## Background
A builder of sheet-metal assembly lines joins pressed panels without heat, by clinching. It needs a clinching tong that a robot carries to the panel, inside a fenced cell. The panels arrive dry and have upturned flanges that the tong must reach over. The builder's quality staff want a record of every joint.

## Goals
- Press with 54 kN and make an 8 mm round joint in two sheets of up to 3 mm together.
- Reach 250 mm in from the panel's edge, and open at least 80 mm to pass flanges.
- Advance at 200 mm/s and make ten joints a minute.
- Measure force and position at every joint.
- Oil the punch without an operator.
- Last two million joints, apart from the punch and die, which must change on the robot with hand tools.
- Let one person with a hoist swap the whole tong in 15 minutes, and have it return to its taught position.

## Constraints
- Robot wrist: ISO 9409-1-125-6-M10, in any attitude. The robot brings the tong to the sheet within 0.5 mm.
- At most 200 kg, and 1,200 mm long, 350 mm wide and 850 mm high.
- Supplies: 400 V three-phase from a control cabinet outside the cell, 24 V, air at 6 bar, and oil from a container on the robot.
- Protection to IP54.
- 100 tongs a year. Later orders will ask for other reaches with the same force.
- The maker is a machine-building shop that mills, turns and works sheet metal. It has no patterns or moulds for single products, and one fitter assembles each tong.

The designer's answer:

**54 kN round a 250 mm throat**

The press force has to run from the punch round the panel's edge to the die, so the tong is a C. I put the tool axis 522 mm above the frame's lower edge and the throat floor at 272, which gives the 250 mm reach.

A cast frame would need a pattern for each reach. A welded box would put welds into a load that repeats two million times. I cut the frame from one plate of 42CrMo4, quenched and tempered to 900 N/mm², so a new reach needs new cutting and milling paths but no pattern. Most of it is milled to 50 mm. Near the die the leg tapers, and 22 mm below the axis it is about 35 thick and 41 deep: 54,000 × 22 ÷ (35 × 41² ÷ 6) = 121 N/mm², before the small holes there. I estimate 250 N/mm² at the worst notch and 0.9 mm of opening at the die. Both need measuring.

The drive sits on a seat 48 mm below the axis. Screws alone would have to hold it by friction: 54 kN ÷ 0.15 = 360 kN of clamping, and four M10 screws give about 200. So a cross key, 12 wide and milled from the frame itself, takes the thrust at 54,000 ÷ (12 × 76) = 59 N/mm² in shear. The screws only resist tipping, and a 10 mm dowel sets the drive sideways. The screws stand 29 mm off the middle, outside a 50 mm plate, so the head under the drive keeps the full 76.2 mm.

**Making the force**

At 6 bar a plain air cylinder needs 54,000 ÷ 0.6 = 90,000 mm², a bore of 340 mm, which fills the permitted width. Hydraulics would bring a power pack and pressure hoses. A servo motor and screw give force and position directly.

A planetary roller screw, 25 × 10, is rated at 74 kN dynamic. (74 ÷ 54)³ gives 2.6 million turns at full force; at half a loaded turn per joint that is five million joints. A ball screw of that rating would be roughly twice the diameter, with a housing to match.

The screw needs 54,000 × 0.010 ÷ 2π ÷ 0.8 = 107 N m. A 3:1 planetary gearbox and a belt from 26 to 35 teeth make 4.04:1, so the motor gives 26.6 N m of its 28 peak. The gearbox carries 80 N m of its 120. At 200 mm/s the screw turns at 1,200 rpm and the motor at 4,850 of its 5,000. These margins are thin, and the 80% has to cover screw, belt and gearbox together, which must be proved. Heat sets the duty: (7 ÷ 26.6)² × 6 s allows 0.42 s at full torque per joint.

In line with the screw, gearbox and motor would make the tong about 1,270 mm long. Under the screw housing, with the belt at the rear, they keep it to 1,057. The gearbox plate slides in slots, and a jack screw tensions the belt.

**Keeping the thrust where it belongs**

The punch stands on a hardened disc on the floor of the ram's front bore, so no tool thread carries the press force. Ram, nut, screw collar and a thrust ring pass it to a roller thrust bearing of 197 kN static rating, 3.6 times the load. Behind that sits a 60 kN ring load cell. Four M10 tie rods close the loop to the drive flange. Each is drawn to 25 kN, 100 in all against 54, so the housings stay shut.

The nut would turn with the screw, so two bronze keys run in grooves of its carrier. At 33 mm radius each takes 107 ÷ (2 × 0.033) = 1.6 kN. The ram slides in two PTFE-lined bushes behind a wiper.

The punch tip is 6 mm across and carries 54,000 ÷ 28.3 = 1,910 N/mm². I make punch and die in O1, hardened, ground and polished. At 60 HRC it yields in compression at about 2,100, so the punch's life must be tested; if the tip gives, it has to be high-speed steel. Coated high-speed steel would last longer, but O1 is simple to harden and these are wear parts. A sprung stripper, 1.0 to 1.5 kN, holds the sheets and pushes them off the punch.

**Hanging it on the robot**

Two laser-cut cheeks straddle the drive and bolt to the frame through spacers. A top plate, a rear web and a roof web tie them together. With the tong on its side I expect 0.35 mm of sag at the die. I leave out a floating slide because the robot finds the sheet within 0.5 mm. The panel must then follow the die by up to 0.9 mm as the frame opens, besides the robot's 0.5. Whether its clamps allow that is still to be asked of the builder; if not, the slide must go in.

Six wrist screws would make a slow swap. The wrist plate stays on the robot, and the tong hangs from it by a dovetail with a stop pin and a wedge bar, drawn up by two M14 screws. The centre of mass lies about 0.32 m ahead of the coupling and as far below it: 0.5 kN m with the tong level, about 0.7 in the worst attitude. With one screw I estimate that the seat would open at 1.05, only 1.5 times the load at rest, and the whole tong would hang on that screw. Two press twice as hard, and the seat opens at about 2.1; hard robot moves still need a test. The price is one screw more at each swap.

The two screws stand 52 mm either side of the middle, over the corners on which the seat bears. Drawn to 80 kN, each bends the bar with about 750 N m. If only the nearest 50 mm of bar resists, that is 750,000 ÷ ((50 − 15.5) × 19² ÷ 6) = 361 N/mm²; the wrist plate's lip, reckoned likewise, carries about 190. Both are of the frame's steel, tempered to the same 900 N/mm², which yields at about 650.

**Oil, air and leads**

An air-driven pump meters the oil. Oil and air travel in two 4 mm hoses, through a conduit and a rigid tube that moves with the ram, and meet round the punch. Two proximity switches and the load cell run to a junction box on one side; the pneumatics sit on the other behind a polycarbonate guard. Motor power and resolver go straight to the motor's sockets.

**Making, building and servicing**

At 100 a year nothing earns a mould. Housings and coupling plates are milled, the screw housing from a sawn aluminium profile that serves every reach; round parts are turned, and the ram, thrust ring and hardened tools are ground. The robot bracket is laser-cut and welded; the equipment brackets are laser-cut, bent and ribbed. Motor, gearbox, screw, bearings, belt, sensors and pneumatics are bought.

The fitter builds the spindle, slides it into the housings, draws up the tie rods and adds motor and belt. The drive goes down onto the frame's key, then come the tools, the bracket over the drive, the coupling, and last the boxes and hoses. For a new punch, stripper body and spring come off and a 19 mm spanner frees the retainer. The die comes off its two dowels after one M5 screw. At stroke 56 the nut's grease nipple stands under a plug in the housing, reached through a window in the roof web.

**Check against the brief**

- Force, 54 kN: to be tested; by calculation 5% of motor torque is in hand, and the stripper spring takes 3 of that. If the 80% isn't reached, the motor must be stronger, as its speed leaves no room for more gearing.
- Joint, 8 mm in 3 mm of sheet: the stripper's 4.5 mm travel covers 3.4 mm; joint quality to be tested.
- Reach: met, 250 mm. Opening: met, 99 mm against 80 with the ram home.
- Speed: met, 200 mm/s, with 3% of motor speed in hand. Ten joints a minute: motor heat to be tested.
- Force and position: measured at every joint by load cell and resolver; storing the record has still to be set up in the controller. The resolver also counts the spring of frame and drive, about 1.5 mm at full force, which the controller must take off.
- Oiling: provided; the dose is to be tested.
- Two million joints: the screw passes, with five million by its rating; frame, bearings and the rest are to be tested.
- Tool change with hand tools: met.
- Swap in 15 minutes and return to position: to be tested.
- Wrist pattern: met, six M10 on 125 mm with an 80 mm spigot. Any attitude: held at rest; robot acceleration to be tested.
- Mass: met, about 165 kg of 200. Size: met, 1,057 mm long of 1,200, 315 wide of 350 and just under 750 high of 850.
- Supplies: met, with a 400 V motor, 24 V controls, 6 bar air and the robot's oil; the battery behind the brake's 24 V is to come with the tong. IP54: to be tested; the joints of housings and covers have no seals in the model yet, and need sealant or gaskets.
- Other reaches: provided for by a new frame outline, whose strength must be worked out each time.

One hazard stays open: the motor's 9 N m brake holds the ram's weight but not a full press. If power fails at 54 kN, the screw runs back until the force has fallen to about half, where the brake can hold it. That leaves some 27 kN on the panel, so the brake's two leads pass through a spring-return switch outside the fence, beside the control cabinet. While it is held, it takes the brake off the controller and puts it on battery-backed 24 V, to let the screw run back further before anyone goes in; how much force then remains has to be tested before release, and if it can still injure, the screw needs a means of winding it back by hand. A 1.2 Ah battery carries the brake's 0.7 A for about an hour. Switch, battery and charger are bought, and are to come with each tong; the model doesn't have them yet.

design.py (build123d, millimetres) builds the pieces and their assembly, and ends with product, the parts list, where each made piece names the folder of its shop programs. Its other words: bodies: what moves as one, the first standing still; joins: how the copies of a body hold; joints: a tree, each at 0 in the pose drawn; stops: copies that meet at the end of a range; couples: gears, screws, belts and cables; followers: pushed along until they touch; springs: their two ends; cables: drawn only; order: each copy with the way it comes from, and how far; show: about six seconds of the product at work; stands: false if it is held, hung or bolted down; mounted: what a wall, door or bench holds; in_place: wound, tied or threaded where it sits; yearly: how many are made in a year; spec: the ratings, loads, sizes and flows of such a product; drives: what moves each axis; tools: tool points with their payload; unit: two parts of one bought reducer or screw; tolerances: datums, sizes and fits that matter, by piece. Part 1 of 4:

FILE: design.py
"""Robot-carried servo clinching tong: 54 kN, 250 mm throat, 8 mm round joint. It has no guard of its own, and works behind the robot cell's fence.

x runs along the tool axis toward the die, z up; the origin is the lower rear corner of the C-frame, in its mid plane.
Round pieces are drawn about their own z axis, from the rear end forward.
"""

import math
from dataclasses import dataclass

from build123d import *


FRONT, REAR, UP, DOWN = (1, 0, 0), (-1, 0, 0), (0, 0, 1), (0, 0, -1)
VALVE_SIDE, BOX_SIDE = (0, 1, 0), (0, -1, 0)
SIDES = (-1, 1)
CUT = Mode.SUBTRACT

# ---------------------------------------------------------------- standard sizes
COARSE = {3: 0.5, 4: 0.7, 5: 0.8, 6: 1, 8: 1.25, 10: 1.5, 12: 1.75, 14: 2}  # ISO 261 pitches
CLEAR = {3: 3.4, 4: 4.5, 5: 5.5, 6: 6.6, 8: 9, 10: 11, 12: 13.5, 14: 15.5}  # ISO 273 medium
CAP_HEAD = {3: (5.5, 2.5), 4: (7, 3), 5: (8.5, 4), 6: (10, 5), 8: (13, 6), 10: (16, 8), 12: (18, 10), 14: (21, 12)}  # ISO 4762: head, key
BUTTON_HEAD = {3: (5.7, 1.65, 2), 4: (7.6, 2.2, 2.5), 5: (9.5, 2.75, 3), 6: (10.5, 3.3, 4)}  # ISO 7380: head, height, key
SUNK_HEAD, SUNK_KEY = 2.24, {4: 2.5, 5: 3, 6: 4}  # ISO 10642: head over thread, key
SET_KEY = {6: 3, 8: 4}  # ISO 4026
HEXAGON = {6: (10, 4, 5.2), 10: (16, 6.4, 8.4), 12: (18, 7.5, 10.8)}  # ISO 4017 and 4032: across flats, head, nut
WASHER = {6: (6.4, 12, 1.6), 8: (8.4, 24, 2), 10: (10.5, 20, 2), 12: (13, 24, 2.5)}  # ISO 7089; M8 is the large ISO 7093
CLINCH_NUT = {4: (5.4, 7.9, 2), 6: (8.7, 11, 4)}  # shank, body, height
FINE = 1.5  # pitch of all large fine threads
SPIGOT_PLAY = 0.04  # off the shaft, in a pilot or key
GRIP, SLIP = 0.02, 0.03  # a dowel hole is reamed under in the piece that keeps the dowel, and over in the one that comes off
WASHER_PLAY = 0.1  # round a thrust bearing, so that its seat takes no load past the load cell
LEAD_IN = 0.5
EDGE_BREAK = 0.3  # on cut edges that a hand meets: by the chamfer mill, or in the tumbler; not drawn
ROOT_R = 0.8  # at the shoulders of hardened pieces
NIPPLE, NIPPLE_HEAD, NIPPLE_SEAT = (6, 5.5), (8, 2), (9, 2.5)  # DIN 3405 funnel nipple, driven in below the surface


@dataclass(frozen=True)
class Holes:
    """Like holes: how they are made, their size and depth, the way that the tool goes, and their mouths."""

    kind: str  # drill, flat (a counterbore), ream, bore or tap
    d: float
    depth: float
    along: tuple
    at: list
    through: bool = False
    sink: float = 0  # diameter of a countersink or lead-in at the mouth
    fine: float = 0  # pitch of a fine thread

    @property
    def pitch(self):
        return self.fine or COARSE[self.d]

    @property
    def core(self):
        return round(self.d - self.pitch + 0.001, 1)

    @property
    def drilled(self):
        """Depth of the drilled hole: three pitches past a blind thread."""
        return self.depth + 3 * self.pitch if self.kind == "tap" and not self.through else self.depth


def span(size):
    return (-size / 2, size / 2)


def corners(a, b, centre=(0, 0)):
    return [(centre[0] + i * a, centre[1] + j * b) for i in SIDES for j in SIDES]


def polar(radius, angles):
    return [(radius * math.cos(math.radians(a)), radius * math.sin(math.radians(a))) for a in angles]


def on_x(x, places):
    return [(x, y, z) for y, z in places]


def on_y(y, places):
    return [(x, y, z) for x, z in places]


def on_z(z, places):
    return [(x, y, z) for x, y in places]


def inward(side):
    return (0, -side, 0)


def radial(way, radius, origin=(0, 0, 0)):
    """The place at a radius from which a hole goes inward along `way`."""
    return tuple(o - radius * w for o, w in zip(origin, way))


def nipple_holes(way, radius, wall, origin):
    seat, sunk = NIPPLE_SEAT
    return [Holes("flat", seat, sunk, way, [radial(way, radius, origin)]), Holes("ream", NIPPLE[0], wall - sunk + 0.5, way, [radial(way, radius - sunk, origin)], through=True)]


def both_halves(half):
    """An outline that is symmetric about its second axis, from the corners of one half."""
    return half + [(-p[0], *p[1:]) for p in reversed(half)]


def rounded(long, wide, radius):
    return both_halves([(long / 2, v, radius) for v in span(wide)])


def octagon(side, corner):
    h = side / 2
    return both_halves([(h - corner, -h), (h, corner - h), (h, h - corner), (h - corner, h)])


# ---------------------------------------------------------------- C-frame
# Plate quenched and tempered to 900 N/mm2. At 54 kN it carries 250 N/mm2 at most, and the die gives way by 0.9.
AXIS_Z, THROAT = 522, 250
FRAME_T, FRAME_L, FRAME_CORNER = 50, 540, 30
HEAD_T, HEAD_L, HEAD_Z = 76.2, 100, 440  # the head under the drive keeps the plate's full thickness
SEAT_DROP = 48  # drive seat below the tool axis
SEAT_Z, FLOOR_Z = AXIS_Z - SEAT_DROP, AXIS_Z - THROAT
KEY_X, KEY_W, KEY_H, KEY_RELIEF = 42, 12, 11, 3.97
DIE_SEAT_X, LEG_X, TIP_Z, TAPER_Z, TIP_T = 378, 382, 528, 473, 20
FRAME_BACK = [(0, SEAT_Z), (0, FRAME_CORNER), (FRAME_CORNER, 0), (418, 0, 40), (FRAME_L, 116, 40), (FRAME_L, 299, 40), (402, TIP_Z, 25)]
FRAME_THROAT = [(DIE_SEAT_X, TIP_Z), (DIE_SEAT_X, TAPER_Z), (LEG_X, 466, 10), (LEG_X, FLOOR_Z, 20), (153, FLOOR_Z, 45), (HEAD_L, 427, 20), (HEAD_L, SEAT_Z)]
FRAME_WINDOWS = Holes("flat", 80, FRAME_T, BOX_SIDE, on_y(FRAME_T / 2, [(195, 105), (345, 105)]), through=True)
PAD_DEPTH, PAD_Z, SPARE_PAD, SPARE_PAD_R = 0.5, 360, (167, 78), 15
PAD_Y = FRAME_T / 2 - PAD_DEPTH
PAD, SPARE = (64, 404), (70, 24)  # middles of the bracket's screw pattern and of its spare
PAD_PITCH, PAD_DOWEL_PITCH, PAD_DOWEL = (50, 22), 70, 8
EYES, EYE_THREAD = [(48, 215), (499, 215)], 10
EYE_TURNS = {-1: (15, 55), 1: (20, -10)}  # where each ring stops when it is tight
BRACKET_SCREWS = [(17, z) for z in (196, 267, 338)]
CLAMP_POINTS, CLAMP_PAD_D = [(464, 298), (270, 98), (72, 296)], 124  # for the studs of the zero-point fixture
SPARE_TAPS = corners(60, 22, (265, 175))
TYPE_PLATE, TYPE_PLATE_AT, TYPE_PLATE_PITCH = (80, 40, 0.76), (265, 226), 72
DRIVE_SCREWS = [(x, side * 29) for x in (26, 67) for side in SIDES]
DRIVE_DOWEL, DRIVE_DOWEL_X, DRIVE_DOWEL_PROUD = (10, 24), 70, 10  # the key sets the drive along the tool axis, this dowel across it
DIE_SCREW_Z, DIE_DOWELS_Z, DIE_DOWEL = -18, (-9.5, -26.5), 4  # from the tool axis


def pad_screws(middle):
    return corners(PAD_PITCH[0] / 2, PAD_PITCH[1] / 2, middle)


def pad_dowels(middle):
    return [(middle[0] + side * PAD_DOWEL_PITCH / 2, middle[1]) for side in SIDES]


TYPE_PLATE_SCREWS = [(TYPE_PLATE_AT[0] + side * TYPE_PLATE_PITCH / 2, TYPE_PLATE_AT[1]) for side in SIDES]
TYPE_PLATE_OUTLINE = rounded(*TYPE_PLATE[:2], 1.5)
TYPE_PLATE_HOLES = [Holes("drill", CLEAR[3], TYPE_PLATE[2], UP, [(x, 0, 0) for x in span(TYPE_PLATE_PITCH)], through=True)]
PAD_PINS = [Holes("ream", PAD_DOWEL - GRIP, 2 * PAD_Y, BOX_SIDE, on_y(PAD_Y, pad_dowels(middle)), through=True) for middle in (PAD, SPARE)]
FRAME_HOLES = [
    Holes("tap", 12, 2 * PAD_Y, BOX_SIDE, on_y(PAD_Y, pad_screws(PAD) + pad_screws(SPARE)), through=True),
    Holes("tap", EYE_THREAD, FRAME_T, BOX_SIDE, on_y(FRAME_T / 2, EYES), through=True),
    Holes("tap", 8, FRAME_T, BOX_SIDE, on_y(FRAME_T / 2, BRACKET_SCREWS), through=True),
    Holes("flat", 25, 3, BOX_SIDE, on_y(FRAME_T / 2, CLAMP_POINTS)),
    Holes("tap", 8, 16, BOX_SIDE, on_y(FRAME_T / 2 - 3, CLAMP_POINTS)),
    Holes("tap", 4, 8, BOX_SIDE, on_y(FRAME_T / 2, SPARE_TAPS)),
    Holes("tap", 3, 7, BOX_SIDE, on_y(FRAME_T / 2, TYPE_PLATE_SCREWS)),
    Holes("tap", 10, 21, DOWN, on_z(SEAT_Z, DRIVE_SCREWS)),
]
DRIVE_PIN = Holes("ream", DRIVE_DOWEL[0] - GRIP, DRIVE_DOWEL[1] - DRIVE_DOWEL_PROUD + 1, DOWN, [(DRIVE_DOWEL_X, 0, SEAT_Z)])
DIE_SEAT_HOLES = [
    Holes("tap", 5, 12, FRONT, [(DIE_SEAT_X, 0, AXIS_Z + DIE_SCREW_Z)]),
    Holes("ream", DIE_DOWEL - GRIP, 11, FRONT, [(DIE_SEAT_X, 0, AXIS_Z + z) for z in DIE_DOWELS_Z]),
]

# ---------------------------------------------------------------- robot bracket
CHEEK_T, CHEEK_Y = 9.53, 80
COUPLING_X, TOP_Z, TOP_T, TOP_W, TOP_CORNER = -327, 666, 19.05, 200, 10
TOP_UNDER, CHEEK_TOP, CHEEK_FOOT, CHEEK_REAR, CHEEK_CREST, CHEEK_FRONT = TOP_Z - TOP_T, 658, 371, -417, 18, 124
TOP_FRONT = COUPLING_X + TOP_W / 2 + 0.5
CHEEK = [(6, CHEEK_FOOT), (116, CHEEK_FOOT), (CHEEK_FRONT, 380), (CHEEK_FRONT, 510), (CHEEK_CREST, CHEEK_TOP), (TOP_FRONT, CHEEK_TOP),
         (TOP_FRONT, TOP_UNDER), (CHEEK_REAR, TOP_UNDER), (CHEEK_REAR, 596), (-94, 508, 30)]
CHEEK_WINDOWS = [(-140, 589, 50), (-41, 575, 70), (29, 490, 70)]  # x, z, diameter
CHEEK_INSIDE = CHEEK_Y - CHEEK_T
WEB_H, WEB_EYE_DROP = 38, 21  # cross web between the cheeks' rear ends
ROOF_X = COUPLING_X + TOP_W / 2
ROOF_L = CHEEK_CREST - 3 - ROOF_X  # the roof web carries the top plate on between the cheeks; laid on its side, the tong sags 0.35 at the die
GREASE_X, GREASE_LEAN, GREASE_WINDOW = -177, 15, 40  # the line of the grease gun, through the roof web and past the conduit
GREASE_WAY = (0, *polar(1, [GREASE_LEAN - 90])[0])
ROOF_WINDOW_AT = (GREASE_X - ROOF_X, round((AXIS_Z - TOP_UNDER - CHEEK_T / 2) * math.tan(math.radians(GREASE_LEAN))))
SPACER, SPACER_T = (104, 60), CHEEK_INSIDE - PAD_Y
SPACER_OUTLINE = rounded(*SPACER, 4)


def pad_holes(depth, kind, play):
    return [Holes("drill", CLEAR[12], depth, DOWN, on_z(depth, pad_screws((0, 0))), through=True),
            Holes(kind, PAD_DOWEL + play, depth, DOWN, on_z(depth, pad_dowels((0, 0))), through=True)]


CHEEK_HOLES, SPACER_HOLES = pad_holes(CHEEK_T, "drill", 0.2), pad_holes(SPACER_T, "ream", SLIP)  # the welded bracket needs play on its dowels; the screws carry it
WEB_HOLES = [Holes("tap", EYE_THREAD, TOP_T, DOWN, [(0, WEB_H / 2 - WEB_EYE_DROP, TOP_T)], through=True)]

# ---------------------------------------------------------------- dovetail coupling
COUPLING_SCREWS = corners(58, 42) + [(0, side * 48) for side in SIDES]
COUPLING_DOWELS, COUPLING_DOWEL = [(-58, 0), (58, 10)], 10  # offset, so that the plates fit one way only
ADAPTER, ADAPTER_T, ADAPTER_EDGE = both_halves([(60, -95), (101, -60), (101, 60), (60, 95)]), 26, 1.5
STOP_PIN_Y, STOP_PIN_PROUD = -83, 14
DOVETAIL_L, DOVETAIL_W, DOVETAIL_T, DOVETAIL_ANGLE = 160, 148, 19, 60
DOVETAIL_LEAN = 1 / math.tan(math.radians(DOVETAIL_ANGLE))
SEAT_RELIEF, SEAT_RELIEF_DEPTH = (90, 76), 0.5  # a shallow cross, so that the dovetail plate bears on its four corners
ROBOT_PLATE_T, LIP_H, LIP_Y, LIP_BEVEL, HEEL_Y = 23, 15, -90, 4, 80
ROBOT_PLATE = both_halves([(65, LIP_Y), (94, -80, 12), (94, 62, 12), (74, HEEL_Y)])
ISO_CIRCLE, ISO_PILOT, ISO_PIN, ISO_PIN_PROUD = 125, (80, 5), (10, 24), 9  # ISO 9409-1-125-6-M10; the spigot enters the wrist's 80 H7 recess
ISO_LAND_D, ISO_FACE_Z = 142, ROBOT_PLATE_T + 3  # raised face for the wrist
# The bar's hook lies in the plate's rebate: on its floor against the wedge's downward thrust, on its back as the heel.
# The two 10.9 screws, drawn to 80 kN each, press the wedge with 60 kN and the seat with 48; the seat stays shut to 2,100 N m.
# They stand outside the wrist screws, over the corners on which the dovetail plate bears.
# The two keepers only hold the bar on while the coupling is open, with the tong on its stand.
CLAMP_L, CLAMP_T, CLAMP_SCREW, CLAMP_SCREW_X, CLAMP_SCREW_Z, CLAMP_GUIDES = 140, 20, 14, 52, 9, 18
CLAMP_BEVELS, CLAMP_END = (3.5, 5), (7, 7)  # upper and lower edge; length and depth of the slope at each end
HOOK_L, HOOK_Z, CLAMP_RELIEF, WEDGE_TOP = 8, 18, 1, -2
STOP_SLOT, STOP_FLARE, STOP_FLARE_ANGLE = COUPLING_DOWEL + 0.1, 6, 30
DOVETAIL_FLANK = [(DOVETAIL_W / 2 - DOVETAIL_T * DOVETAIL_LEAN, 0), (DOVETAIL_W / 2 - DOVETAIL_LEAN, DOVETAIL_T - 1), (DOVETAIL_W / 2 - DOVETAIL_LEAN, DOVETAIL_T)]
LIP_EDGE = (LIP_H - 1) * DOVETAIL_LEAN - DOVETAIL_W / 2  # each wedge ends in a land of 1
WEDGE_TIP, WEDGE_ROOT = -LIP_EDGE - HEEL_Y, DOVETAIL_W / 2 + WEDGE_TOP * DOVETAIL_LEAN - HEEL_Y
CLAMP_PLAN = both_halves([(CLAMP_L / 2, WEDGE_TIP), (CLAMP_L / 2, CLAMP_T - CLAMP_END[1]), (CLAMP_L / 2 - CLAMP_END[0], CLAMP_T)])
STOP_MOUTH = STOP_SLOT / 2 + STOP_FLARE * math.tan(math.radians(STOP_FLARE_ANGLE))
ISO_SCREWS = polar(ISO_CIRCLE / 2, range(0, 360, 60))
TOP_HOLES = [Holes("tap", 10, TOP_T, DOWN, on_z(TOP_T, COUPLING_SCREWS), through=True),
             Holes("ream", COUPLING_DOWEL - GRIP, TOP_T, DOWN, on_z(TOP_T, COUPLING_DOWELS), through=True)]
ADAPTER_HOLES = [Holes("drill", CLEAR[10], ADAPTER_T, DOWN, on_z(ADAPTER_T, COUPLING_SCREWS), through=True),
                 Holes("ream", COUPLING_DOWEL + SLIP, ADAPTER_T, DOWN, on_z(ADAPTER_T, COUPLING_DOWELS), through=True),
                 Holes("ream", COUPLING_DOWEL - GRIP, ADAPTER_T, DOWN, [(0, STOP_PIN_Y, ADAPTER_T)], through=True)]
DOVETAIL_HOLES = [Holes("flat", 18, 11, DOWN, on_z(DOVETAIL_T, COUPLING_SCREWS)),
                  Holes("drill", CLEAR[10], DOVETAIL_T, DOWN, on_z(DOVETAIL_T, COUPLING_SCREWS), through=True),
                  Holes("ream", COUPLING_DOWEL + SLIP, DOVETAIL_T, DOWN, on_z(DOVETAIL_T, COUPLING_DOWELS), through=True)]
CLAMP_SCREWS = [(side * CLAMP_SCREW_X, CLAMP_SCREW_Z) for side in SIDES], [(side * CLAMP_GUIDES, ROBOT_PLATE_T / 2) for side in SIDES]
ROBOT_PLATE_HOLES = [Holes("flat", 18, 11, UP, on_z(0, ISO_SCREWS)),
                     Holes("drill", CLEAR[10], ISO_FACE_Z, UP, on_z(0, ISO_SCREWS), through=True),
                     Holes("ream", ISO_PIN[0] - GRIP, ISO_PIN[1] - ISO_PIN_PROUD + 1, DOWN, [(0, -ISO_CIRCLE / 2, ISO_FACE_Z)]),
                     Holes("tap", CLAMP_SCREW, 29, BOX_SIDE, on_y(HEEL_Y, CLAMP_SCREWS[0])),
                     Holes("tap", 5, 13, BOX_SIDE, on_y(HEEL_Y, CLAMP_SCREWS[1]))]
CLAMP_HOLES = [Holes("drill", CLEAR[CLAMP_SCREW], CLAMP_T, BOX_SIDE, on_y(CLAMP_T, CLAMP_SCREWS[0]), through=True),
               Holes("flat", 10, 5.5, BOX_SIDE, on_y(CLAMP_T, CLAMP_SCREWS[1])),
               Holes("drill", CLEAR[5], CLAMP_T, BOX_SIDE, on_y(CLAMP_T, CLAMP_SCREWS[1]), through=True)]

# ---------------------------------------------------------------- drive housings, from the front back
BODY, BODY_CORNER, BODY_BORE = 90, 8, 72
PILOT_D, PILOT_L = 72.8, 4
TIE_RODS, TIE_HOLE, TIE_L, TIE_IN = corners(33, 33), 10.6, 440, 15  # drawn tight, the rods end 5 short of the pulley
FLANGE_X, FLANGE_L, FLANGE_COLLAR, FLANGE_LEDGE, FLANGE_RIB, FLANGE_NOSE = -9, 94, 26, 24, 38, 20
FLANGE_NOSE_Z, KEYWAY_H, KEYWAY_EDGE = 30, KEY_H + 0.5, 1
DOWEL_SLOT = (14, DRIVE_DOWEL[0] + SLIP, DRIVE_DOWEL_PROUD + 1)  # length, width, depth
LEDGE_R = 5  # the cutter's corner between collar and rib
LEDGES = [[(FLANGE_COLLAR, s * FLANGE_RIB / 2, LEDGE_R), (FLANGE_L + 12, s * FLANGE_RIB / 2), (FLANGE_L + 12, s * (BODY / 2 + 12)), (FLANGE_COLLAR, s * (BODY / 2 + 12))] for s in SIDES]
FLANGE_OUTLINE = both_halves([(BODY / 2, -SEAT_DROP), (BODY / 2, BODY / 2 - BODY_CORNER), (BODY / 2 - BODY_CORNER, BODY / 2)])
RAM_D, BUSH_OD, BUSH_L, WIPER_OD, WIPER_L = 40, 44, 30, 48, 5
BUSHES_X = (0, FLANGE_L - WIPER_L - BUSH_L - 2)
FLANGE_SCREWS = [(x - FLANGE_X, y) for x, y in DRIVE_SCREWS]
FLANGE_HOLES = [Holes("bore", BUSH_OD, FLANGE_L + PILOT_L, FRONT, [(-PILOT_L, 0, 0)], through=True, sink=BUSH_OD + 2),
                Holes("bore", WIPER_OD, WIPER_L, REAR, [(FLANGE_L, 0, 0)], sink=WIPER_OD + 2 * LEAD_IN),
                Holes("tap", 10, TIE_IN + 2.5, FRONT, on_x(0, TIE_RODS)),
                Holes("drill", CLEAR[10], FLANGE_LEDGE + SEAT_DROP, DOWN, on_z(FLANGE_LEDGE, FLANGE_SCREWS), through=True)]

HOUSING_L = 310
HOUSING_X = FLANGE_X - HOUSING_L
GUIDE_X, GUIDE_L, GUIDE_W, GUIDE_TIP = -132, 160, 12, 31  # the key under each side cover
GUIDE_COVER = (180, 50, 4.76)
GUIDE_SCREWS, GUIDE_PINS, GUIDE_KEY_SCREWS = corners(50, 16), [(0, side * 16) for side in SIDES], [(side * 72, 0) for side in SIDES]
GUIDE_H, GUIDE_KEY = BODY / 2 - GUIDE_TIP, (GUIDE_L - 0.2, GUIDE_W - SPIGOT_PLAY)
SWITCH_COVER_X, SWITCH_COVER_L, SWITCH_COVER_GAP, SWITCH_Y, SWITCH_SCREW = -183, 55, 0.4, 21.5, (44, 33)
CORNER_COVER = [(-12.5, -BODY / 2), (-12.5, -60), (-48, -60), (-53, -55), (-53, -28), (-BODY / 2, -28), (-BODY / 2, -BODY / 2)]
BELLY, BELLY_R = 4, 100  # the rear cover swells over its switch
SWITCH_COVER = CORNER_COVER[:2] + [(y + way * BELLY, z - BELLY) for (y, z), way in zip(CORNER_COVER[1:3], SIDES)] + CORNER_COVER[3:]
CORNER_COVER_L, BELLY_Z = SWITCH_COVER_L - SWITCH_COVER_GAP, SWITCH_COVER[2][1]
SWITCH_POCKET, SWITCH_POCKET_DEPTH, SWITCH_LEAD = [(4, -33, 4), (36, -33, 4), (36, -14, 4), (4, -14, 4)], 12.5, (-24, 7)
SWITCH_X, SWITCH_L, SWITCH_NUT = -156, 30, (13, 4)  # reference switch below, end switch above
SWITCH_TRACK, SWITCH_GAP = (25.5, 16.5), 1.2  # the flat on the nut carrier that each switch sees
SWITCH_FACE = SWITCH_TRACK[0] + SWITCH_GAP
SPLITTER_X, SPLITTER_Z, SPLITTER, SPLITTER_PORTS = -296, 2, (13, 19, 36), 11.5
HOUSING_HOLES = [
    Holes("bore", PILOT_D, PILOT_L + 0.5, FRONT, [(0, 0, 0)]),
    Holes("bore", PILOT_D, PILOT_L + 0.5, REAR, [(HOUSING_L, 0, 0)]),
    *[Holes("tap", 5, 8.6, inward(s), on_y(s * BODY / 2, [(GUIDE_X - HOUSING_X + x, z) for x, z in GUIDE_SCREWS])) for s in SIDES],
    *[Holes("ream", 4 - GRIP, 8.5, inward(s), on_y(s * BODY / 2, [(GUIDE_X - HOUSING_X + x, z) for x, z in GUIDE_PINS])) for s in SIDES],
    Holes("tap", 4, (BODY - BODY_BORE) / 2 + 1, VALVE_SIDE, [(SPLITTER_X - HOUSING_X, -BODY / 2, SPLITTER_Z)], through=True),
    *[Holes("tap", 8, 20, (0, 0, -s), [(SWITCH_X - HOUSING_X, s * SWITCH_Y, s * BODY / 2)], through=True, fine=1) for s in SIDES],
    *[Holes("tap", 4, 7.5, (0, 0, -s), [(SWITCH_COVER_X + k * SWITCH_COVER_L + SWITCH_SCREW[0] - HOUSING_X, s * SWITCH_SCREW[1], s * BODY / 2) for k in range(2)], through=True)
      for s in SIDES],
]
GREASE_PLUG, GREASE_FACE, GREASE_SPOT = (10, 8, 14, 3, 5), 44.5, 4.5  # DIN 908 M10 x 1: thread, its length, collar, its height, key; its face from the axis
GREASE_PORT = [Holes("flat", GREASE_PLUG[2] + 1, GREASE_SPOT, GREASE_WAY, [radial(GREASE_WAY, GREASE_FACE + GREASE_SPOT, (GREASE_X - HOUSING_X, 0, 0))]),
               Holes("tap", GREASE_PLUG[0], GREASE_FACE - BODY_BORE / 2 + 0.5, GREASE_WAY, [radial(GREASE_WAY, GREASE_FACE, (GREASE_X - HOUSING_X, 0, 0))], through=True, fine=1)]
GUIDE_KEY_HOLES = [Holes("tap", 4, 9, DOWN, on_z(GUIDE_H, GUIDE_KEY_SCREWS))]
GUIDE_COVER_HOLES = [Holes("drill", CLEAR[5], GUIDE_COVER[2], DOWN, on_z(GUIDE_COVER[2], GUIDE_SCREWS), through=True, sink=SUNK_HEAD * 5),
                     Holes("drill", CLEAR[4], GUIDE_COVER[2], DOWN, on_z(GUIDE_COVER[2], GUIDE_KEY_SCREWS), through=True, sink=SUNK_HEAD * 4),
                     Holes("ream", 4 + SLIP, GUIDE_COVER[2], DOWN, on_z(GUIDE_COVER[2], GUIDE_PINS), through=True)]


def cover_screw(swell):
    mouth = [(SWITCH_SCREW[0], -SWITCH_SCREW[1], CORNER_COVER[1][1] - swell)]
    return [Holes("flat", 8, 4.5 + swell, UP, mouth), Holes("drill", CLEAR[4], 15 + swell, UP, mouth, through=True)]


CORNER_COVER_HOLES, SWITCH_COVER_HOLES = cover_screw(0), cover_screw(BELLY)

BEARING_HOUSING_L, REAR_PILOT_D, REAR_PILOT_L = 85, 64, 3
BEARING_HOUSING_X = HOUSING_X - BEARING_HOUSING_L
PUSH_BEARING, PULL_BEARING = (30, 60, 18), (30, 47, 11)  # roller thrust bearings 89306 and 81106
LOAD_CELL, LOCK_NUT, WEB_T, WEB_X = (33, 60, 20), (30, 45, 7), 12, -380
LOAD_CELL_X = WEB_X + WEB_T
PUSH_X = LOAD_CELL_X + LOAD_CELL[2]
THRUST_RING_X, THRUST_RING = PUSH_X + PUSH_BEARING[2], (59, 12)  # backs the whole shaft washer, which the screw's collar is too small for
THRUST_RING_OUT, THRUST_RING_IN = [(THRUST_RING[0], z, LEAD_IN) for z in (0, THRUST_RING[1])], [(PUSH_BEARING[0] + SLIP, 0, LEAD_IN), (PUSH_BEARING[0] + SLIP, THRUST_RING[1], 1)]
COLLAR_X = THRUST_RING_X + THRUST_RING[1]
LOCK_NUT_X = WEB_X - PULL_BEARING[2] - LOCK_NUT[2]
CELL_PLUG, CELL_NOSE, CELL_SOCKET = (9, 25), (6.5, 5), 29.5  # push-pull plug, put in through the wall once the cell is seated; the socket's face from the axis
CELL_DOWEL, GROMMET_HOLE = (4, 18), 12  # the dowel stands in a notch of the cell, and keeps it from turning
LEAD_X, NIPPLE_X = LOAD_CELL_X + LOAD_CELL[2] / 2, PUSH_X + PUSH_BEARING[2] / 2
BEARING_WALL = (BODY - PUSH_BEARING[1]) / 2
BEARING_HOUSING_FRONT = BEARING_HOUSING_L + PILOT_L
PUSH_SEAT_X = PUSH_X + 5  # the seat centres the load cell and the housing washer; rollers and shaft washer turn in a wider room
WASHER_ROOM = Holes("flat", 61.5, HOUSING_X + PILOT_L - PUSH_SEAT_X, REAR, [(BEARING_HOUSING_FRONT, 0, 0)])
BEARING_HOUSING_HOLES = [
    Holes("bore", PUSH_BEARING[1] + WASHER_PLAY, PUSH_SEAT_X - LOAD_CELL_X, REAR, [(PUSH_SEAT_X - BEARING_HOUSING_X, 0, 0)], sink=PUSH_BEARING[1] + WASHER_PLAY + 2 * LEAD_IN),
    Holes("flat", 36, BEARING_HOUSING_FRONT + REAR_PILOT_L, FRONT, [(-REAR_PILOT_L, 0, 0)], through=True),
    Holes("flat", 56, WEB_X - 6 - BEARING_HOUSING_X + REAR_PILOT_L, FRONT, [(-REAR_PILOT_L, 0, 0)]),
    Holes("bore", PULL_BEARING[1] + WASHER_PLAY, 6, FRONT, [(WEB_X - 6 - BEARING_HOUSING_X, 0, 0)]),
    Holes("drill", TIE_HOLE, BEARING_HOUSING_L, REAR, on_x(BEARING_HOUSING_L, TIE_RODS), through=True),
    Holes("drill", GROMMET_HOLE, BEARING_WALL + 1, DOWN, [(LEAD_X - BEARING_HOUSING_X, 0, BODY / 2)], through=True),
    Holes("ream", CELL_DOWEL[0] - GRIP, BEARING_WALL + 0.5, UP, [(LOAD_CELL_X + CELL_DOWEL[0] / 2 + 0.5 - BEARING_HOUSING_X, 0, -BODY / 2)], through=True),
    *nipple_holes(BOX_SIDE, BODY / 2, BEARING_WALL, (NIPPLE_X - BEARING_HOUSING_X, 0, 0)),  # onto the press bearing's rollers
]
BUFFER = (61.5, 71, 6)

# ---------------------------------------------------------------- belt stage: HTD 8M
BELT_PITCH, BELT_TEETH, BELT_W, BELT_BACK, BELT_LAND = 8, 60, 36, 1.55, 0.69
BELT_TOOTH = [(0.96, 3.17), (1.77, 2.61), (2.37, 1.56), (2.9, 0)]  # half a tooth: along the belt, below the land
SCREW_TEETH, MOTOR_TEETH = 35, 26
SCREW_R, MOTOR_R = (n * BELT_PITCH / (2 * math.pi) for n in (SCREW_TEETH, MOTOR_TEETH))
BELT_SLACK = BELT_TEETH * BELT_PITCH - math.pi * (SCREW_R + MOTOR_R)
CENTRES = (BELT_SLACK + math.sqrt(BELT_SLACK**2 - 8 * (SCREW_R - MOTOR_R) ** 2)) / 4
BELT_LEAN = math.asin((SCREW_R - MOTOR_R) / CENTRES)
MOTOR_Z = AXIS_Z - CENTRES
PULLEY_W, PULLEY_HUB, PULLEY_FLANGE = 40, (32, 4), (3.6, 1.5)
SCREW_KEY, MOTOR_KEY = (8, 7, 36, 4), (6, 6, 28, 3.5)  # DIN 6885 A: width, height, length, depth in the shaft
FRONT_BEARING, REAR_BEARING = (25, 52, 15, 33.6), (20, 42, 12, 27)  # 6205 and 6004, shielded: bore, outside, width, inner ring; their outer rings float in H7 seats
SUPPORT_WASHER = (FRONT_BEARING[0], 35, 2)  # DIN 988; the 6205's abutment, since the screw's shoulder has to pass the lock nut

BELT_HOUSING_L, BELT_HOUSING_LOW, BELT_DEPTH, BLOCK_UNDER, BLOCK_CHAMFER = 80, 52, 46, -51, 10
BELT_HOUSING_X = BEARING_HOUSING_X - BELT_HOUSING_L
BELT_HALF, BELT_TOP, BELT_BOTTOM = 58, 62, -179
BELT_OUTLINE = both_halves([(BELT_HALF, BELT_BOTTOM, 5), (BELT_HALF, BELT_TOP, 5)])
BELT_ROOM = both_halves([(44, -169, 16), (44, -80, 16), (51, -48, 16), (51, 51, 16)])
PULLEY_X = BELT_HOUSING_X + PULLEY_HUB[1]
FRONT_BEARING_X = PULLEY_X + PULLEY_W + PULLEY_HUB[1]
SUPPORT_X = FRONT_BEARING_X + FRONT_BEARING[2]
TIE_SEAT = 64
COVER_SCREWS = [(side * 51, z) for side in SIDES for z in (55, -88, -172)]
COVER_DOWELS = [(51, -110), (-30, 56.5)]
PLATE_SCREWS, PLATE_TRAVEL = corners(18, 41), 4
SIDE_PLUGS, SIDE_TAP = [(61, side * 43) for side in SIDES], (53, 1)
BELT_HOUSING_HOLES = [
    Holes("bore", FRONT_BEARING[1], FRONT_BEARING_X + FRONT_BEARING[2] + 0.5 - BELT_HOUSING_X - BELT_DEPTH, FRONT, [(BELT_DEPTH, 0, 0)], sink=FRONT_BEARING[1] + 2 * LEAD_IN),
    Holes("flat", 42, BELT_HOUSING_L, REAR, [(BELT_HOUSING_L, 0, 0)], through=True),
    Holes("bore", REAR_PILOT_D, REAR_PILOT_L + 0.5, REAR, [(BELT_HOUSING_L, 0, 0)]),
    Holes("flat", 24, TIE_SEAT - BELT_DEPTH, FRONT, on_x(BELT_DEPTH, TIE_RODS)),
    Holes("drill", TIE_HOLE, BELT_HOUSING_L - TIE_SEAT, REAR, on_x(BELT_HOUSING_L, TIE_RODS), through=True),
    Holes("flat", 38, BELT_HOUSING_LOW - BELT_DEPTH, REAR, [(BELT_HOUSING_LOW, 0, -CENTRES)], through=True),
    Holes("tap", 5, 13, FRONT, on_x(0, COVER_SCREWS)),
    Holes("ream", 5 - GRIP, 12, FRONT, on_x(0, COVER_DOWELS)),
    *[Holes("tap", 8, 10, inward(s), on_y(s * BELT_HALF, SIDE_PLUGS + [SIDE_TAP])) for s in SIDES],
]
COVER_T, COVER_EDGE, CAP_PILOT, CAP_SCREWS = 4.76, 1, 47, polar(27.5, range(45, 360, 90))
COVER_HOLES = [Holes("bore", CAP_PILOT, COVER_T, FRONT, [(0, 0, 0)], through=True, sink=CAP_PILOT + 2 * LEAD_IN),
               Holes("drill", CLEAR[5], COVER_T, FRONT, on_x(0, COVER_SCREWS), through=True, sink=SUNK_HEAD * 5),
               Holes("ream", 5 + SLIP, COVER_T, FRONT, on_x(0, COVER_DOWELS), through=True),
               Holes("tap", 4, COVER_T, FRONT, on_x(0, CAP_SCREWS), through=True)]
CAP_L, CAP_BOSS, CAP_SEAT = 33, 17, 20.5
VENT_FILTER = (12, 1.5)  # the drive breathes past the bearings' shields and through this disc in the cap
CAP_OUT = [(31, 0, 1.5), (31, CAP_BOSS), (67, CAP_BOSS, 0.5), (67, CAP_L - COVER_T), (CAP_PILOT - SPIGOT_PLAY, CAP_L - COVER_T), (CAP_PILOT - SPIGOT_PLAY, CAP_L, LEAD_IN)]
CAP_IN = [(3, 0), (3, 3), (26, 3), (26, CAP_SEAT - 1), (34, CAP_SEAT - 1), (34, CAP_SEAT), (REAR_BEARING[1], CAP_SEAT),
          (REAR_BEARING[1], CAP_L, LEAD_IN)]
CAP_HOLES = [Holes("drill", CLEAR[4], CAP_L - COVER_T - CAP_BOSS, UP, on_z(CAP_BOSS, CAP_SCREWS), through=True, sink=SUNK_HEAD * 4)]

# ---------------------------------------------------------------- gearbox and motor
MOTOR_PLATE, MOTOR_PLATE_T, MOTOR_PLATE_R = (88, 94), 12.7, 4
MOTOR_PLATE_X = BELT_HOUSING_X + BELT_HOUSING_LOW
MOTOR_W, MOTOR_CORNER, MOTOR_PILOT, MOTOR_SCREWS = 84, 5, 60, corners(34, 34)
GEARBOX_X, GEARBOX_FLANGE, GEARBOX_POCKET, GEARBOX_L, BAND_L = MOTOR_PLATE_X + MOTOR_PLATE_T, 6.5, 18, 63, 40
GEAR_RATIO, SUN_D, PLANET_W, GEAR_SHAFT, GEAR_JOURNAL = 3, 31, 16, 20, 30
GEAR_SHAFT_END = PULLEY_X + 10 - GEARBOX_X
MOTOR_X = GEARBOX_X + GEARBOX_L + BAND_L
MOTOR_FLANGE, MOTOR_L, MOTOR_CAP, MOTOR_GROOVE = 15, 211, (64, 14), 27.5
MOTOR_BORE, ROTOR_D, MOTOR_SHAFT, STACK, BRAKE, RESOLVER = 73, 46, 19, (30, 160), (174, 198), (207, 221)
MOTOR_SOCKETS, MOTOR_SOCKET_DROP = 183, 62
MOTOR_PLATE_OUTLINE = rounded(*MOTOR_PLATE[::-1], MOTOR_PLATE_R)
MOTOR_PLATE_BORE = Holes("bore", MOTOR_PILOT, MOTOR_PLATE_T, DOWN, [(0, 0, MOTOR_PLATE_T)], through=True, sink=MOTOR_PILOT + 2 * LEAD_IN)
MOTOR_PLATE_HOLES = [Holes("drill", CLEAR[6], MOTOR_PLATE_T, UP, on_z(0, MOTOR_SCREWS), through=True, sink=SUNK_HEAD * 6),
                     Holes("tap", 6, MOTOR_PLATE_T, UP, on_z(0, [(z, y) for y, z in PLATE_SCREWS]), through=True),
                     Holes("tap", 6, (MOTOR_PLATE[1] - MOTOR_PILOT) / 2 + 1, FRONT, [(-MOTOR_PLATE[1] / 2, 0, MOTOR_PLATE_T / 2)], through=True)]

# ---------------------------------------------------------------- roller screw 25 x 10 and ram
SCREW_D, LEAD, NUT_D, NUT_L, ROLLERS = 25, 10, 53, 78, 9
SCREW_REAR, SCREW_TIP, COLLAR = -511.5, -64, (46, 12)  # the collar takes the press force at every stroke, so both its roots are rounded
CARRIER_X, CARRIER_L, CARRIER_D, RING_THREAD, RING_L = -300, 140, 70, 56, 12
RAM_FLANGE, RAM_NOSE_X, RAM_GROUND = 8, 124, RAM_D - 0.08  # ground size leaves room for the chrome
NUT_X = CARRIER_X + RING_L
RAM_X = NUT_X + NUT_L
RAM_L = RAM_NOSE_X - RAM_X
STEM_THREAD, STEM_PILOT, STEM_PILOT_L, RAM_BORE = 24, 26, 7, (27, 160)
RAM_OUT = [(NUT_D - SPIGOT_PLAY, 0, LEAD_IN), (NUT_D - SPIGOT_PLAY, RAM_FLANGE, LEAD_IN), (RAM_GROUND, RAM_FLANGE), (RAM_GROUND, RAM_L, 1)]
RAM_HOLES = [Holes("flat", *RAM_BORE, UP, [(0, 0, 0)]),
             Holes("bore", STEM_PILOT, STEM_PILOT_L + 0.5, DOWN, [(0, 0, RAM_L)], sink=STEM_PILOT + 2 * LEAD_IN),
             Holes("tap", STEM_THREAD, 28, DOWN, [(0, 0, RAM_L)], fine=FINE)]
CARRIER_FLOOR, CARRIER_GROOVE = RING_L + NUT_L + RAM_FLANGE, (GUIDE_W + 0.2, GUIDE_TIP - 0.5)
CARRIER_OUT = [(CARRIER_D, 0, 1), (CARRIER_D, CARRIER_L, 1)]
CARRIER_IN = [(RING_THREAD, 0), (RING_THREAD, 10), (RING_THREAD + 0.4, 10), (RING_THREAD + 0.4, 13), (NUT_D, 13, 0.7), (NUT_D, CARRIER_FLOOR),
              (RAM_D, CARRIER_FLOOR, 1), (RAM_D, CARRIER_L)]
NUT_DIMPLE = 2
CARRIER_HOLES = [Holes("tap", 8, (CARRIER_D - NUT_D) / 2 + 1, (-s, 0, 0), [(s * CARRIER_D / 2, 0, RING_L + NUT_L / 2)], through=True) for s in SIDES]
# At stroke 56 the carrier's nipple stands under the housing's grease plug. It feeds a groove round the nut, and from there the rollers and both guide keys.
GREASE_STROKE, NUT_GROOVE = 56, (4, 1.5)
GREASE_Z = GREASE_X - CARRIER_X - GREASE_STROKE
CARRIER_NIPPLE = nipple_holes((*polar(1, [GREASE_LEAN])[0], 0), CARRIER_D / 2, (CARRIER_D - NUT_D) / 2, (0, 0, GREASE_Z))
KEY_FEEDS = [Holes("drill", 1.5, CARRIER_GROOVE[1] - NUT_D / 2 + 0.1, inward(s), [(0, s * CARRIER_GROOVE[1], GREASE_Z)], through=True) for s in SIDES]
RING_OUT = [(RING_THREAD, 0), (RING_THREAD, 9), (NUT_D - 0.5, 9), (NUT_D - 0.5, RING_L)]
RING_IN, RING_SLOT = [(COLLAR[0] + 1, 0), (COLLAR[0] + 1, RING_L)], (6.5, 2.5)

# ---------------------------------------------------------------- punch, stripper and die
STRIPPER_D, STRIPPER_THREAD, STRIPPER_L, STRIPPER_WALL, STRIPPER_FLATS = 48, 44, 45, 3, (46, 15)
STEM_L, HOLDER_BODY, HOLDER_L = 25, 14, 51
HOLDER_X, HOLDER_STEP = RAM_NOSE_X - STEM_L, STEM_L + HOLDER_BODY
STRIPPER_X = HOLDER_X + HOLDER_STEP
# The punch bears through the backing disc on the floor of the ram's bore, so the holder carries none of the press force.
PUNCH_HEAD, DISC_T, RETAINER_THREAD = (16, 23.5), 12, 20
DISC_X = RAM_NOSE_X - RAM_HOLES[2].drilled
PUNCH_X = DISC_X + DISC_T
RETAINER_X = PUNCH_X + PUNCH_HEAD[1]
MIXER_Z, BOSS_THREAD, SPRING_SEAT, SPRING_GROOVE = RETAINER_X - HOLDER_X - 1, (32.5, 44), 36, (24.5, 38.5)
HOLDER_OUT = [(STEM_THREAD, 0), (STEM_THREAD, 15), (21.7, 15), (21.7, STEM_L - STEM_PILOT_L), (STEM_PILOT - SPIGOT_PLAY, STEM_L - STEM_PILOT_L, LEAD_IN),
              (STEM_PILOT - SPIGOT_PLAY, STEM_L), (STRIPPER_D, STEM_L, 0.5), (STRIPPER_D, HOLDER_STEP), (41.7, HOLDER_STEP), (41.7, HOLDER_STEP + 3),
              (STRIPPER_THREAD, HOLDER_STEP + 3), (STRIPPER_THREAD, HOLDER_L)]
HOLDER_IN = [(PUNCH_HEAD[0], 0), (PUNCH_HEAD[0], MIXER_Z, LEAD_IN), (RETAINER_THREAD - FINE, MIXER_Z), (RETAINER_THREAD - FINE, BOSS_THREAD[0]),
             *[(RETAINER_THREAD, z) for z in BOSS_THREAD], (SPRING_GROOVE[1], BOSS_THREAD[1]), (SPRING_GROOVE[1], HOLDER_L)]
# Oil and air meet in the ring round the retainer's tail. Its two jets blow them onto the punch's shank, and the mist runs on through its snout and the nose to the tip.
PORT_Z, PORT_SPOT, PORT_DEPTH, DUCT, JET = 31.5, (11, 0.7), 6.5, 2, 1.5
SPRAY_PORTS, SPARE_PORTS = (135, 225), (90, 45, 315, 270, 0)  # degrees round the holder, 180 at the top; the two that end up highest take the hoses
PORT_WAYS, PORT_FACE = [(-x, -y, 0) for x, y in polar(1, SPRAY_PORTS + SPARE_PORTS)], STRIPPER_D / 2 - PORT_SPOT[1]


def ports(kind, d, depth, radius):
    return [Holes(kind, d, depth, way, [radial(way, radius, (0, 0, PORT_Z))]) for way in PORT_WAYS]


HOLDER_SPOTS, HOLDER_PORTS = ports("flat", *PORT_SPOT, STRIPPER_D / 2), ports("tap", 6, PORT_DEPTH, PORT_FACE)
HOLDER_DUCTS = ports("drill", DUCT, PORT_FACE - PUNCH_HEAD[0] / 2, PORT_FACE)
SPANNER_HOLE = Holes("drill", 5, 4, FRONT, [(-STRIPPER_D / 2, 0, PORT_Z)])  # for a hook spanner
PUNCH_SHANK, PUNCH_NECK, PUNCH_TIP, PUNCH_EDGE, PUNCH_L, SPRAY_GAP = 12, 8, 6, 0.4, 137, 0.5
PUNCH_OUT = [(PUNCH_HEAD[0] - SPIGOT_PLAY, 0, LEAD_IN), (PUNCH_HEAD[0] - SPIGOT_PLAY, PUNCH_HEAD[1]), (PUNCH_SHANK, PUNCH_HEAD[1]),
             (PUNCH_SHANK, 74), (PUNCH_NECK, 78), (PUNCH_NECK, PUNCH_L - 7), (PUNCH_TIP + 0.4, PUNCH_L - 5), (PUNCH_TIP, PUNCH_L)]
DISC_OUT = [(PUNCH_HEAD[0] - 0.2, 0, LEAD_IN), (PUNCH_HEAD[0] - 0.2, DISC_T, 0.3)]
RETAINER_L, RETAINER_TAIL, RETAINER_SCREW, RETAINER_HEXAGON, SNOUT = 55, 16.5, (7, 16), (19, 24, 35), 16  # the hexagon stands clear of the holder's rim
RETAINER_OUT = [(RETAINER_TAIL, 0), (RETAINER_TAIL, RETAINER_SCREW[0]), *[(RETAINER_THREAD, z) for z in RETAINER_SCREW], (17.7, RETAINER_SCREW[1]),
                (17.7, RETAINER_SCREW[1] + 3), (22, RETAINER_SCREW[1] + 3), (22, RETAINER_HEXAGON[2]), (SNOUT - 0.3, RETAINER_HEXAGON[2]), (SNOUT - 0.3, RETAINER_L, LEAD_IN)]
RETAINER_IN = [(PUNCH_SHANK + 2 * SPRAY_GAP, 0, 0.3), (PUNCH_SHANK + 2 * SPRAY_GAP, RETAINER_L)]
RETAINER_JETS = [Holes("drill", JET, 2, inward(s), [(0, s * RETAINER_TAIL / 2, HOLDER_X + PORT_Z - RETAINER_X)], through=True) for s in SIDES]
NOSE_FLANGE, NOSE_GUIDE, NOSE_D, NOSE_L = (38, 3), 20, 12, 64

NOSE_X, SPRING_X = STRIPPER_X + STRIPPER_L - STRIPPER_WALL - NOSE_FLANGE[1], HOLDER_X + SPRING_SEAT
STRIPPER_OUT = [(STRIPPER_D, 0), (STRIPPER_D, STRIPPER_L, 2)]
STRIPPER_IN = [(STRIPPER_THREAD, 0), (STRIPPER_THREAD, 13), (STRIPPER_THREAD + 0.4, 13), (STRIPPER_THREAD + 0.4, 16), (NOSE_FLANGE[0] + 0.6, 16),
               (NOSE_FLANGE[0] + 0.6, STRIPPER_L - STRIPPER_WALL), (NOSE_GUIDE, STRIPPER_L - STRIPPER_WALL, ROOT_R), (NOSE_GUIDE, STRIPPER_L)]
NOSE_OUT = [(NOSE_FLANGE[0], 0, 0.5), NOSE_FLANGE, (NOSE_GUIDE - 0.06, NOSE_FLANGE[1]), (NOSE_GUIDE - 0.06, 14), (NOSE_D + 4, 16), (NOSE_D, 16), (NOSE_D, NOSE_L, 0.3)]
NOSE_IN = [(SNOUT, 0, LEAD_IN), (SNOUT, 11), (PUNCH_NECK + 2 * SPRAY_GAP, 12.3), (PUNCH_NECK + 2 * SPRAY_GAP, NOSE_L)]  # it slides on the retainer's snout too
SPRING_D, SPRING_WIRE, SPRING_COILS, SPRING_FREE, SPRING_L = 37.5, 6, 3.75, 51, NOSE_X - SPRING_X  # ends ground; 1.0 to 1.5 kN, at 480 to 720 N/mm2
DIE_D, DIE_L, DIE_FOOT, DIE_FOOT_DROP, BACKING_T, DIE_EDGE = 13, 45, 9, 31, 2, 0.8
JOINT_D, DIE_DEPTH, DIE_GROOVE, DIE_MOUTH, BOTTOM = 8, 1.2, (1.9, 0.4, 1), 0.3, 0.6  # solid die; its ring groove's width, depth and root radius
ANVIL_Z, ANVIL_R = DIE_L - DIE_DEPTH, JOINT_D / 2 - DIE_GROOVE[0]
DIE_CAVITY = [(0, ANVIL_Z), (ANVIL_R, ANVIL_Z), (ANVIL_R + DIE_GROOVE[1], ANVIL_Z - DIE_GROOVE[1], DIE_GROOVE[2]), (JOINT_D / 2, ANVIL_Z - DIE_GROOVE[1], DIE_GROOVE[2]),
              (JOINT_D / 2, DIE_L, DIE_MOUTH), (DIE_D, DIE_L), (DIE_D, DIE_L + 5), (0, DIE_L + 5)]
DIE_X = DIE_SEAT_X - BACKING_T
DIE_OUTLINE = both_halves([(DIE_D / 2, -DIE_FOOT_DROP, 2), (DIE_D / 2, 0)])
DIE_HOLES = [Holes("flat", 9.5, 5.2, DOWN, [(0, DIE_SCREW_Z, DIE_FOOT)]),
             Holes("drill", CLEAR[5], DIE_FOOT, UP, [(0, DIE_SCREW_Z, 0)], through=True),
             Holes("ream", DIE_DOWEL + SLIP, DIE_FOOT, UP, [(0, z, 0) for z in DIE_DOWELS_Z], through=True)]
DRAIN_R, DRAIN_L = 2.9, 5  # lets oil out from the groove's floor, which is square to the drill
DIE_DRAIN = [Holes("drill", 0.8, DRAIN_L, DOWN, [(0, DRAIN_R, ANVIL_Z)]), Holes("drill", 1.2, DIE_D / 2 - DRAIN_R + 0.4, BOX_SIDE, [(0, DIE_D / 2, ANVIL_Z - DRAIN_L + 0.3)])]
BACKING_HOLES = [Holes("drill", CLEAR[5], BACKING_T, DOWN, [(0, DIE_SCREW_Z, BACKING_T)], through=True),
                 Holes("drill", DIE_DOWEL + 0.3, BACKING_T, DOWN, [(0, z, BACKING_T) for z in DIE_DOWELS_Z], through=True)]
STRIPPER_TRAVEL, PRESS_FORCE, RAM_SPEED = 4.5, 54000, 200  # the stripper's travel is that on 3.4 of sheet
HOME = HOUSING_X + PILOT_L + BUFFER[2] - CARRIER_X  # the carrier on its buffer; without tools the drive has 150 of stroke
CLOSED = round(DIE_X - DIE_L + DIE_DEPTH - BOTTOM - PUNCH_X - PUNCH_L, 1)  # under load the screw runs 1.5 further, by which frame and drive spring
# Both switches are off at home. The reference switch is on from stroke 4, and the end switch from 5 past the closed tools; both stay on up to the front buffer.
END_TRACK, TRACK_RELIEF = round(SWITCH_X - CARRIER_X - CLOSED - 5), 23
END_RELIEF = [(-TRACK_RELIEF, END_TRACK, 5), (-TRACK_RELIEF, CARRIER_L + 10), (-CARRIER_D / 2, CARRIER_L + 10), (-CARRIER_D / 2, END_TRACK)]

# ---------------------------------------------------------------- hose tube that travels with the ram
ARM_X, ARM_T, ARM_R, ARM_STEM, ARM_LUG, ARM_SLIT, ARM_SCREW_Z = 111, 12.7, 26, 13, (14, 40), 2, -31
ARM_CORNER, ARM_BLEND = 2, 5
TUBE_Z, TUBE_D, TUBE_BORE, TUBE_L, TUBE_THREAD, TUBE_SPIGOT, CONDUIT_THREAD = 67.5, 25.4, 12.7, 239, 18, 12, 20
ARM_HOLES = [Holes("bore", RAM_D - 0.04, ARM_T, FRONT, [(0, 0, 0)], through=True, sink=RAM_D + 1),
             Holes("tap", TUBE_THREAD, ARM_T, FRONT, [(0, 0, TUBE_Z)], through=True, fine=FINE),
             Holes("drill", CLEAR[6], ARM_LUG[0], VALVE_SIDE, [(ARM_T / 2, -ARM_LUG[0], ARM_SCREW_Z)], through=True),
             Holes("tap", 6, ARM_LUG[0], BOX_SIDE, [(ARM_T / 2, ARM_LUG[0], ARM_SCREW_Z)], through=True)]
TUBE_OUT = [(TUBE_D, 0), (TUBE_D, TUBE_L), (15.7, TUBE_L), (15.7, TUBE_L + 3), (TUBE_THREAD, TUBE_L + 3), (TUBE_THREAD, TUBE_L + TUBE_SPIGOT)]
TUBE_FLATS = (22, 10)
TUBE_IN = [(TUBE_BORE, 0), (TUBE_BORE, TUBE_L + TUBE_SPIGOT)]
TUBE_HOLES = [Holes("tap", CONDUIT_THREAD, 17, UP, [(0, 0, 0)], fine=FINE)]
CONDUIT_D, CONDUIT_FITTING = 18.5, (25, 29, 14)  # body, its length, thread length

# ---------------------------------------------------------------- installation brackets: y = 0 is the frame's face
BRACKET_T, BRACKET_R, BRACKET_FRONT, BRACKET_CORNER = 4.76, 6, 33, 4


@dataclass(frozen=True)
class Bracket:
    """A sheet with two square bends that steps away from the frame, and the ribs in the step."""

    side: int
    web_x: float
    step: float
    rear: float
    top: float
    bottom_front: float
    bottom: float
    ribs: tuple

    @property
    def face(self):
        return self.side * (self.step + BRACKET_T)

    @property
    def outline(self):
        return [(BRACKET_FRONT, self.top, BRACKET_CORNER), (self.rear, self.top, BRACKET_CORNER), (self.rear, self.bottom, BRACKET_CORNER),
                (self.web_x + BRACKET_R, self.bottom), (BRACKET_FRONT, self.bottom_front, BRACKET_CORNER)]

    @property
    def section(self):
        t, r, x, step = BRACKET_T, BRACKET_R, self.web_x, self.step
        bent = [(BRACKET_FRONT, 0), (BRACKET_FRONT, t), (x, t, r), (x, step + t, r + t), (self.rear, step + t), (self.rear, step), (x - t, step, r), (x - t, 0, r + t)]
        return [(u, self.side * v, *radius) for u, v, *radius in bent]

    @property
    def rib(self):
        long, high, relief = BRACKET_FRONT - 2 - self.web_x, self.step - BRACKET_R - 2, BRACKET_R + 1
        return [(relief, 0), (long, 0), (long, 4), (5, high), (0, high), (0, relief)]

    @property
    def screws(self):
        return Holes("drill", CLEAR[8], BRACKET_T, inward(self.side), on_y(self.side * BRACKET_T, BRACKET_SCREWS), through=True)


BOX_BRACKET = Bracket(-1, -76, 30, -189, 354, 164, 129, (167, 313))
VALVE_BRACKET = Bracket(1, -46, 45, -273, 352, 184, 184, (219, 309))

# ---------------------------------------------------------------- junction box: y = 0 is its back, the lid faces -y
BOX_AT, BOX, BOX_BASE, BOX_LID, BOX_WALL, BOX_R = (-143, 272), (100, 160), 56, 14, 4, 5
BOX_Y = BOX_BRACKET.face - FRAME_T / 2
LID_SCREWS, BOX_SCREWS, BOX_POST = corners(43, 73), corners(26, 68), 13
BOX_SOCKETS = [(-45, z) for z in (51, 21, -9, -39)] + [(-19, z) for z in (51, 25)]  # y, z in the front wall
SOCKET_THREAD, SOCKET_L = 16, 12  # M12 A-coded, IEC 61076-2-101
BOX_SEAL = (4.5, 7, 1)  # under each screw through the floor
BLIND_PLUG, BUTTON_AT, BUTTON_D = (3, -34), (-31, 0), 19
MULTIPOLE_AT, MULTIPOLE, MULTIPOLE_FLANGE, MULTIPOLE_CUTOUT = (-32, 3), (29, 43, 73), (4, 93), (35, 60)  # housing size 10B
MULTIPOLE_SCREWS, LEVER_PIVOT = corners(16, 41.5), (-18, 13)
LEVER = [(-8, 52), (-41, 30), (-41, 24), (-33, 24), (-28, 18), (-26, 9, 3), (-12, 7, 5), (-11, 36), (-4, 44)]
BOARD_AT, BOARD, BOARD_R, BOARD_SCREWS, BOARD_BOSS = (-9, 0), (62, 116, 1.6), 3, corners(26, 53), (7, 6)
BOARD_PLUGS = {"multipole": (-21, 0), "load cell": (20, 40), "switches": (20, 24), "coding": (20, 9), "valve": (20, -5), "spare": (20, -20), "button": (-2, -42)}
BOX_BRACKET_HOLES = [
    Holes("tap", 4, BRACKET_T, VALVE_SIDE, on_y(BOX_BRACKET.face, [(BOX_AT[0] + x, BOX_AT[1] + z) for x, z in BOX_SCREWS]), through=True),
    Holes("drill", 5, BRACKET_T, VALVE_SIDE, on_y(BOX_BRACKET.face, corners(12.5, 11, (-162, 149))), through=True),
]

# ---------------------------------------------------------------- valve tray: y = 0 is its back, the guard faces +y
TRAY_Y = VALVE_BRACKET.face + FRAME_T / 2
TRAY_T, TRAY_R, TRAY_DEPTH, TRAY_TAB = 1.9, 2, 99, 30
TRAY_FRONT, TRAY_REAR, TRAY_BOTTOM, TRAY_TOP = -56, VALVE_BRACKET.rear, 183, 410
TRAY_SHELF = (-294, 25)  # the bottom flange runs on under the regulator: to x, from y
TOP_TABS, BOTTOM_TABS = [(-105, TRAY_FRONT), (TRAY_REAR, -224)], [(-102, TRAY_FRONT), (-231, -183)]
GUARD_SCREWS = [((a + b) / 2, TRAY_TOP - 17) for a, b in TOP_TABS] + [((a + b) / 2, TRAY_BOTTOM + 17) for a, b in BOTTOM_TABS]
GUARD_T = 4
GUARD = [(TRAY_FRONT, TRAY_BOTTOM, 5), (TRAY_FRONT, TRAY_TOP, 5), (TRAY_REAR - 2, TRAY_TOP, 5), (-280, 368), (-299, 224), (TRAY_SHELF[0], TRAY_BOTTOM, 5)]
TRAY_SCREWS = [(-75, 330), (-75, 205), (-235, 205)]
PUMP_AT, PUMP_AXIS, PUMP_NECK, PUMP_CLAMP = (-158, 360), 17, 16, (17, 33, 46)
VALVE_AT, VALVE, VALVE_COIL = (-250, 344), (62, 38, 44), (29, 30, 58)
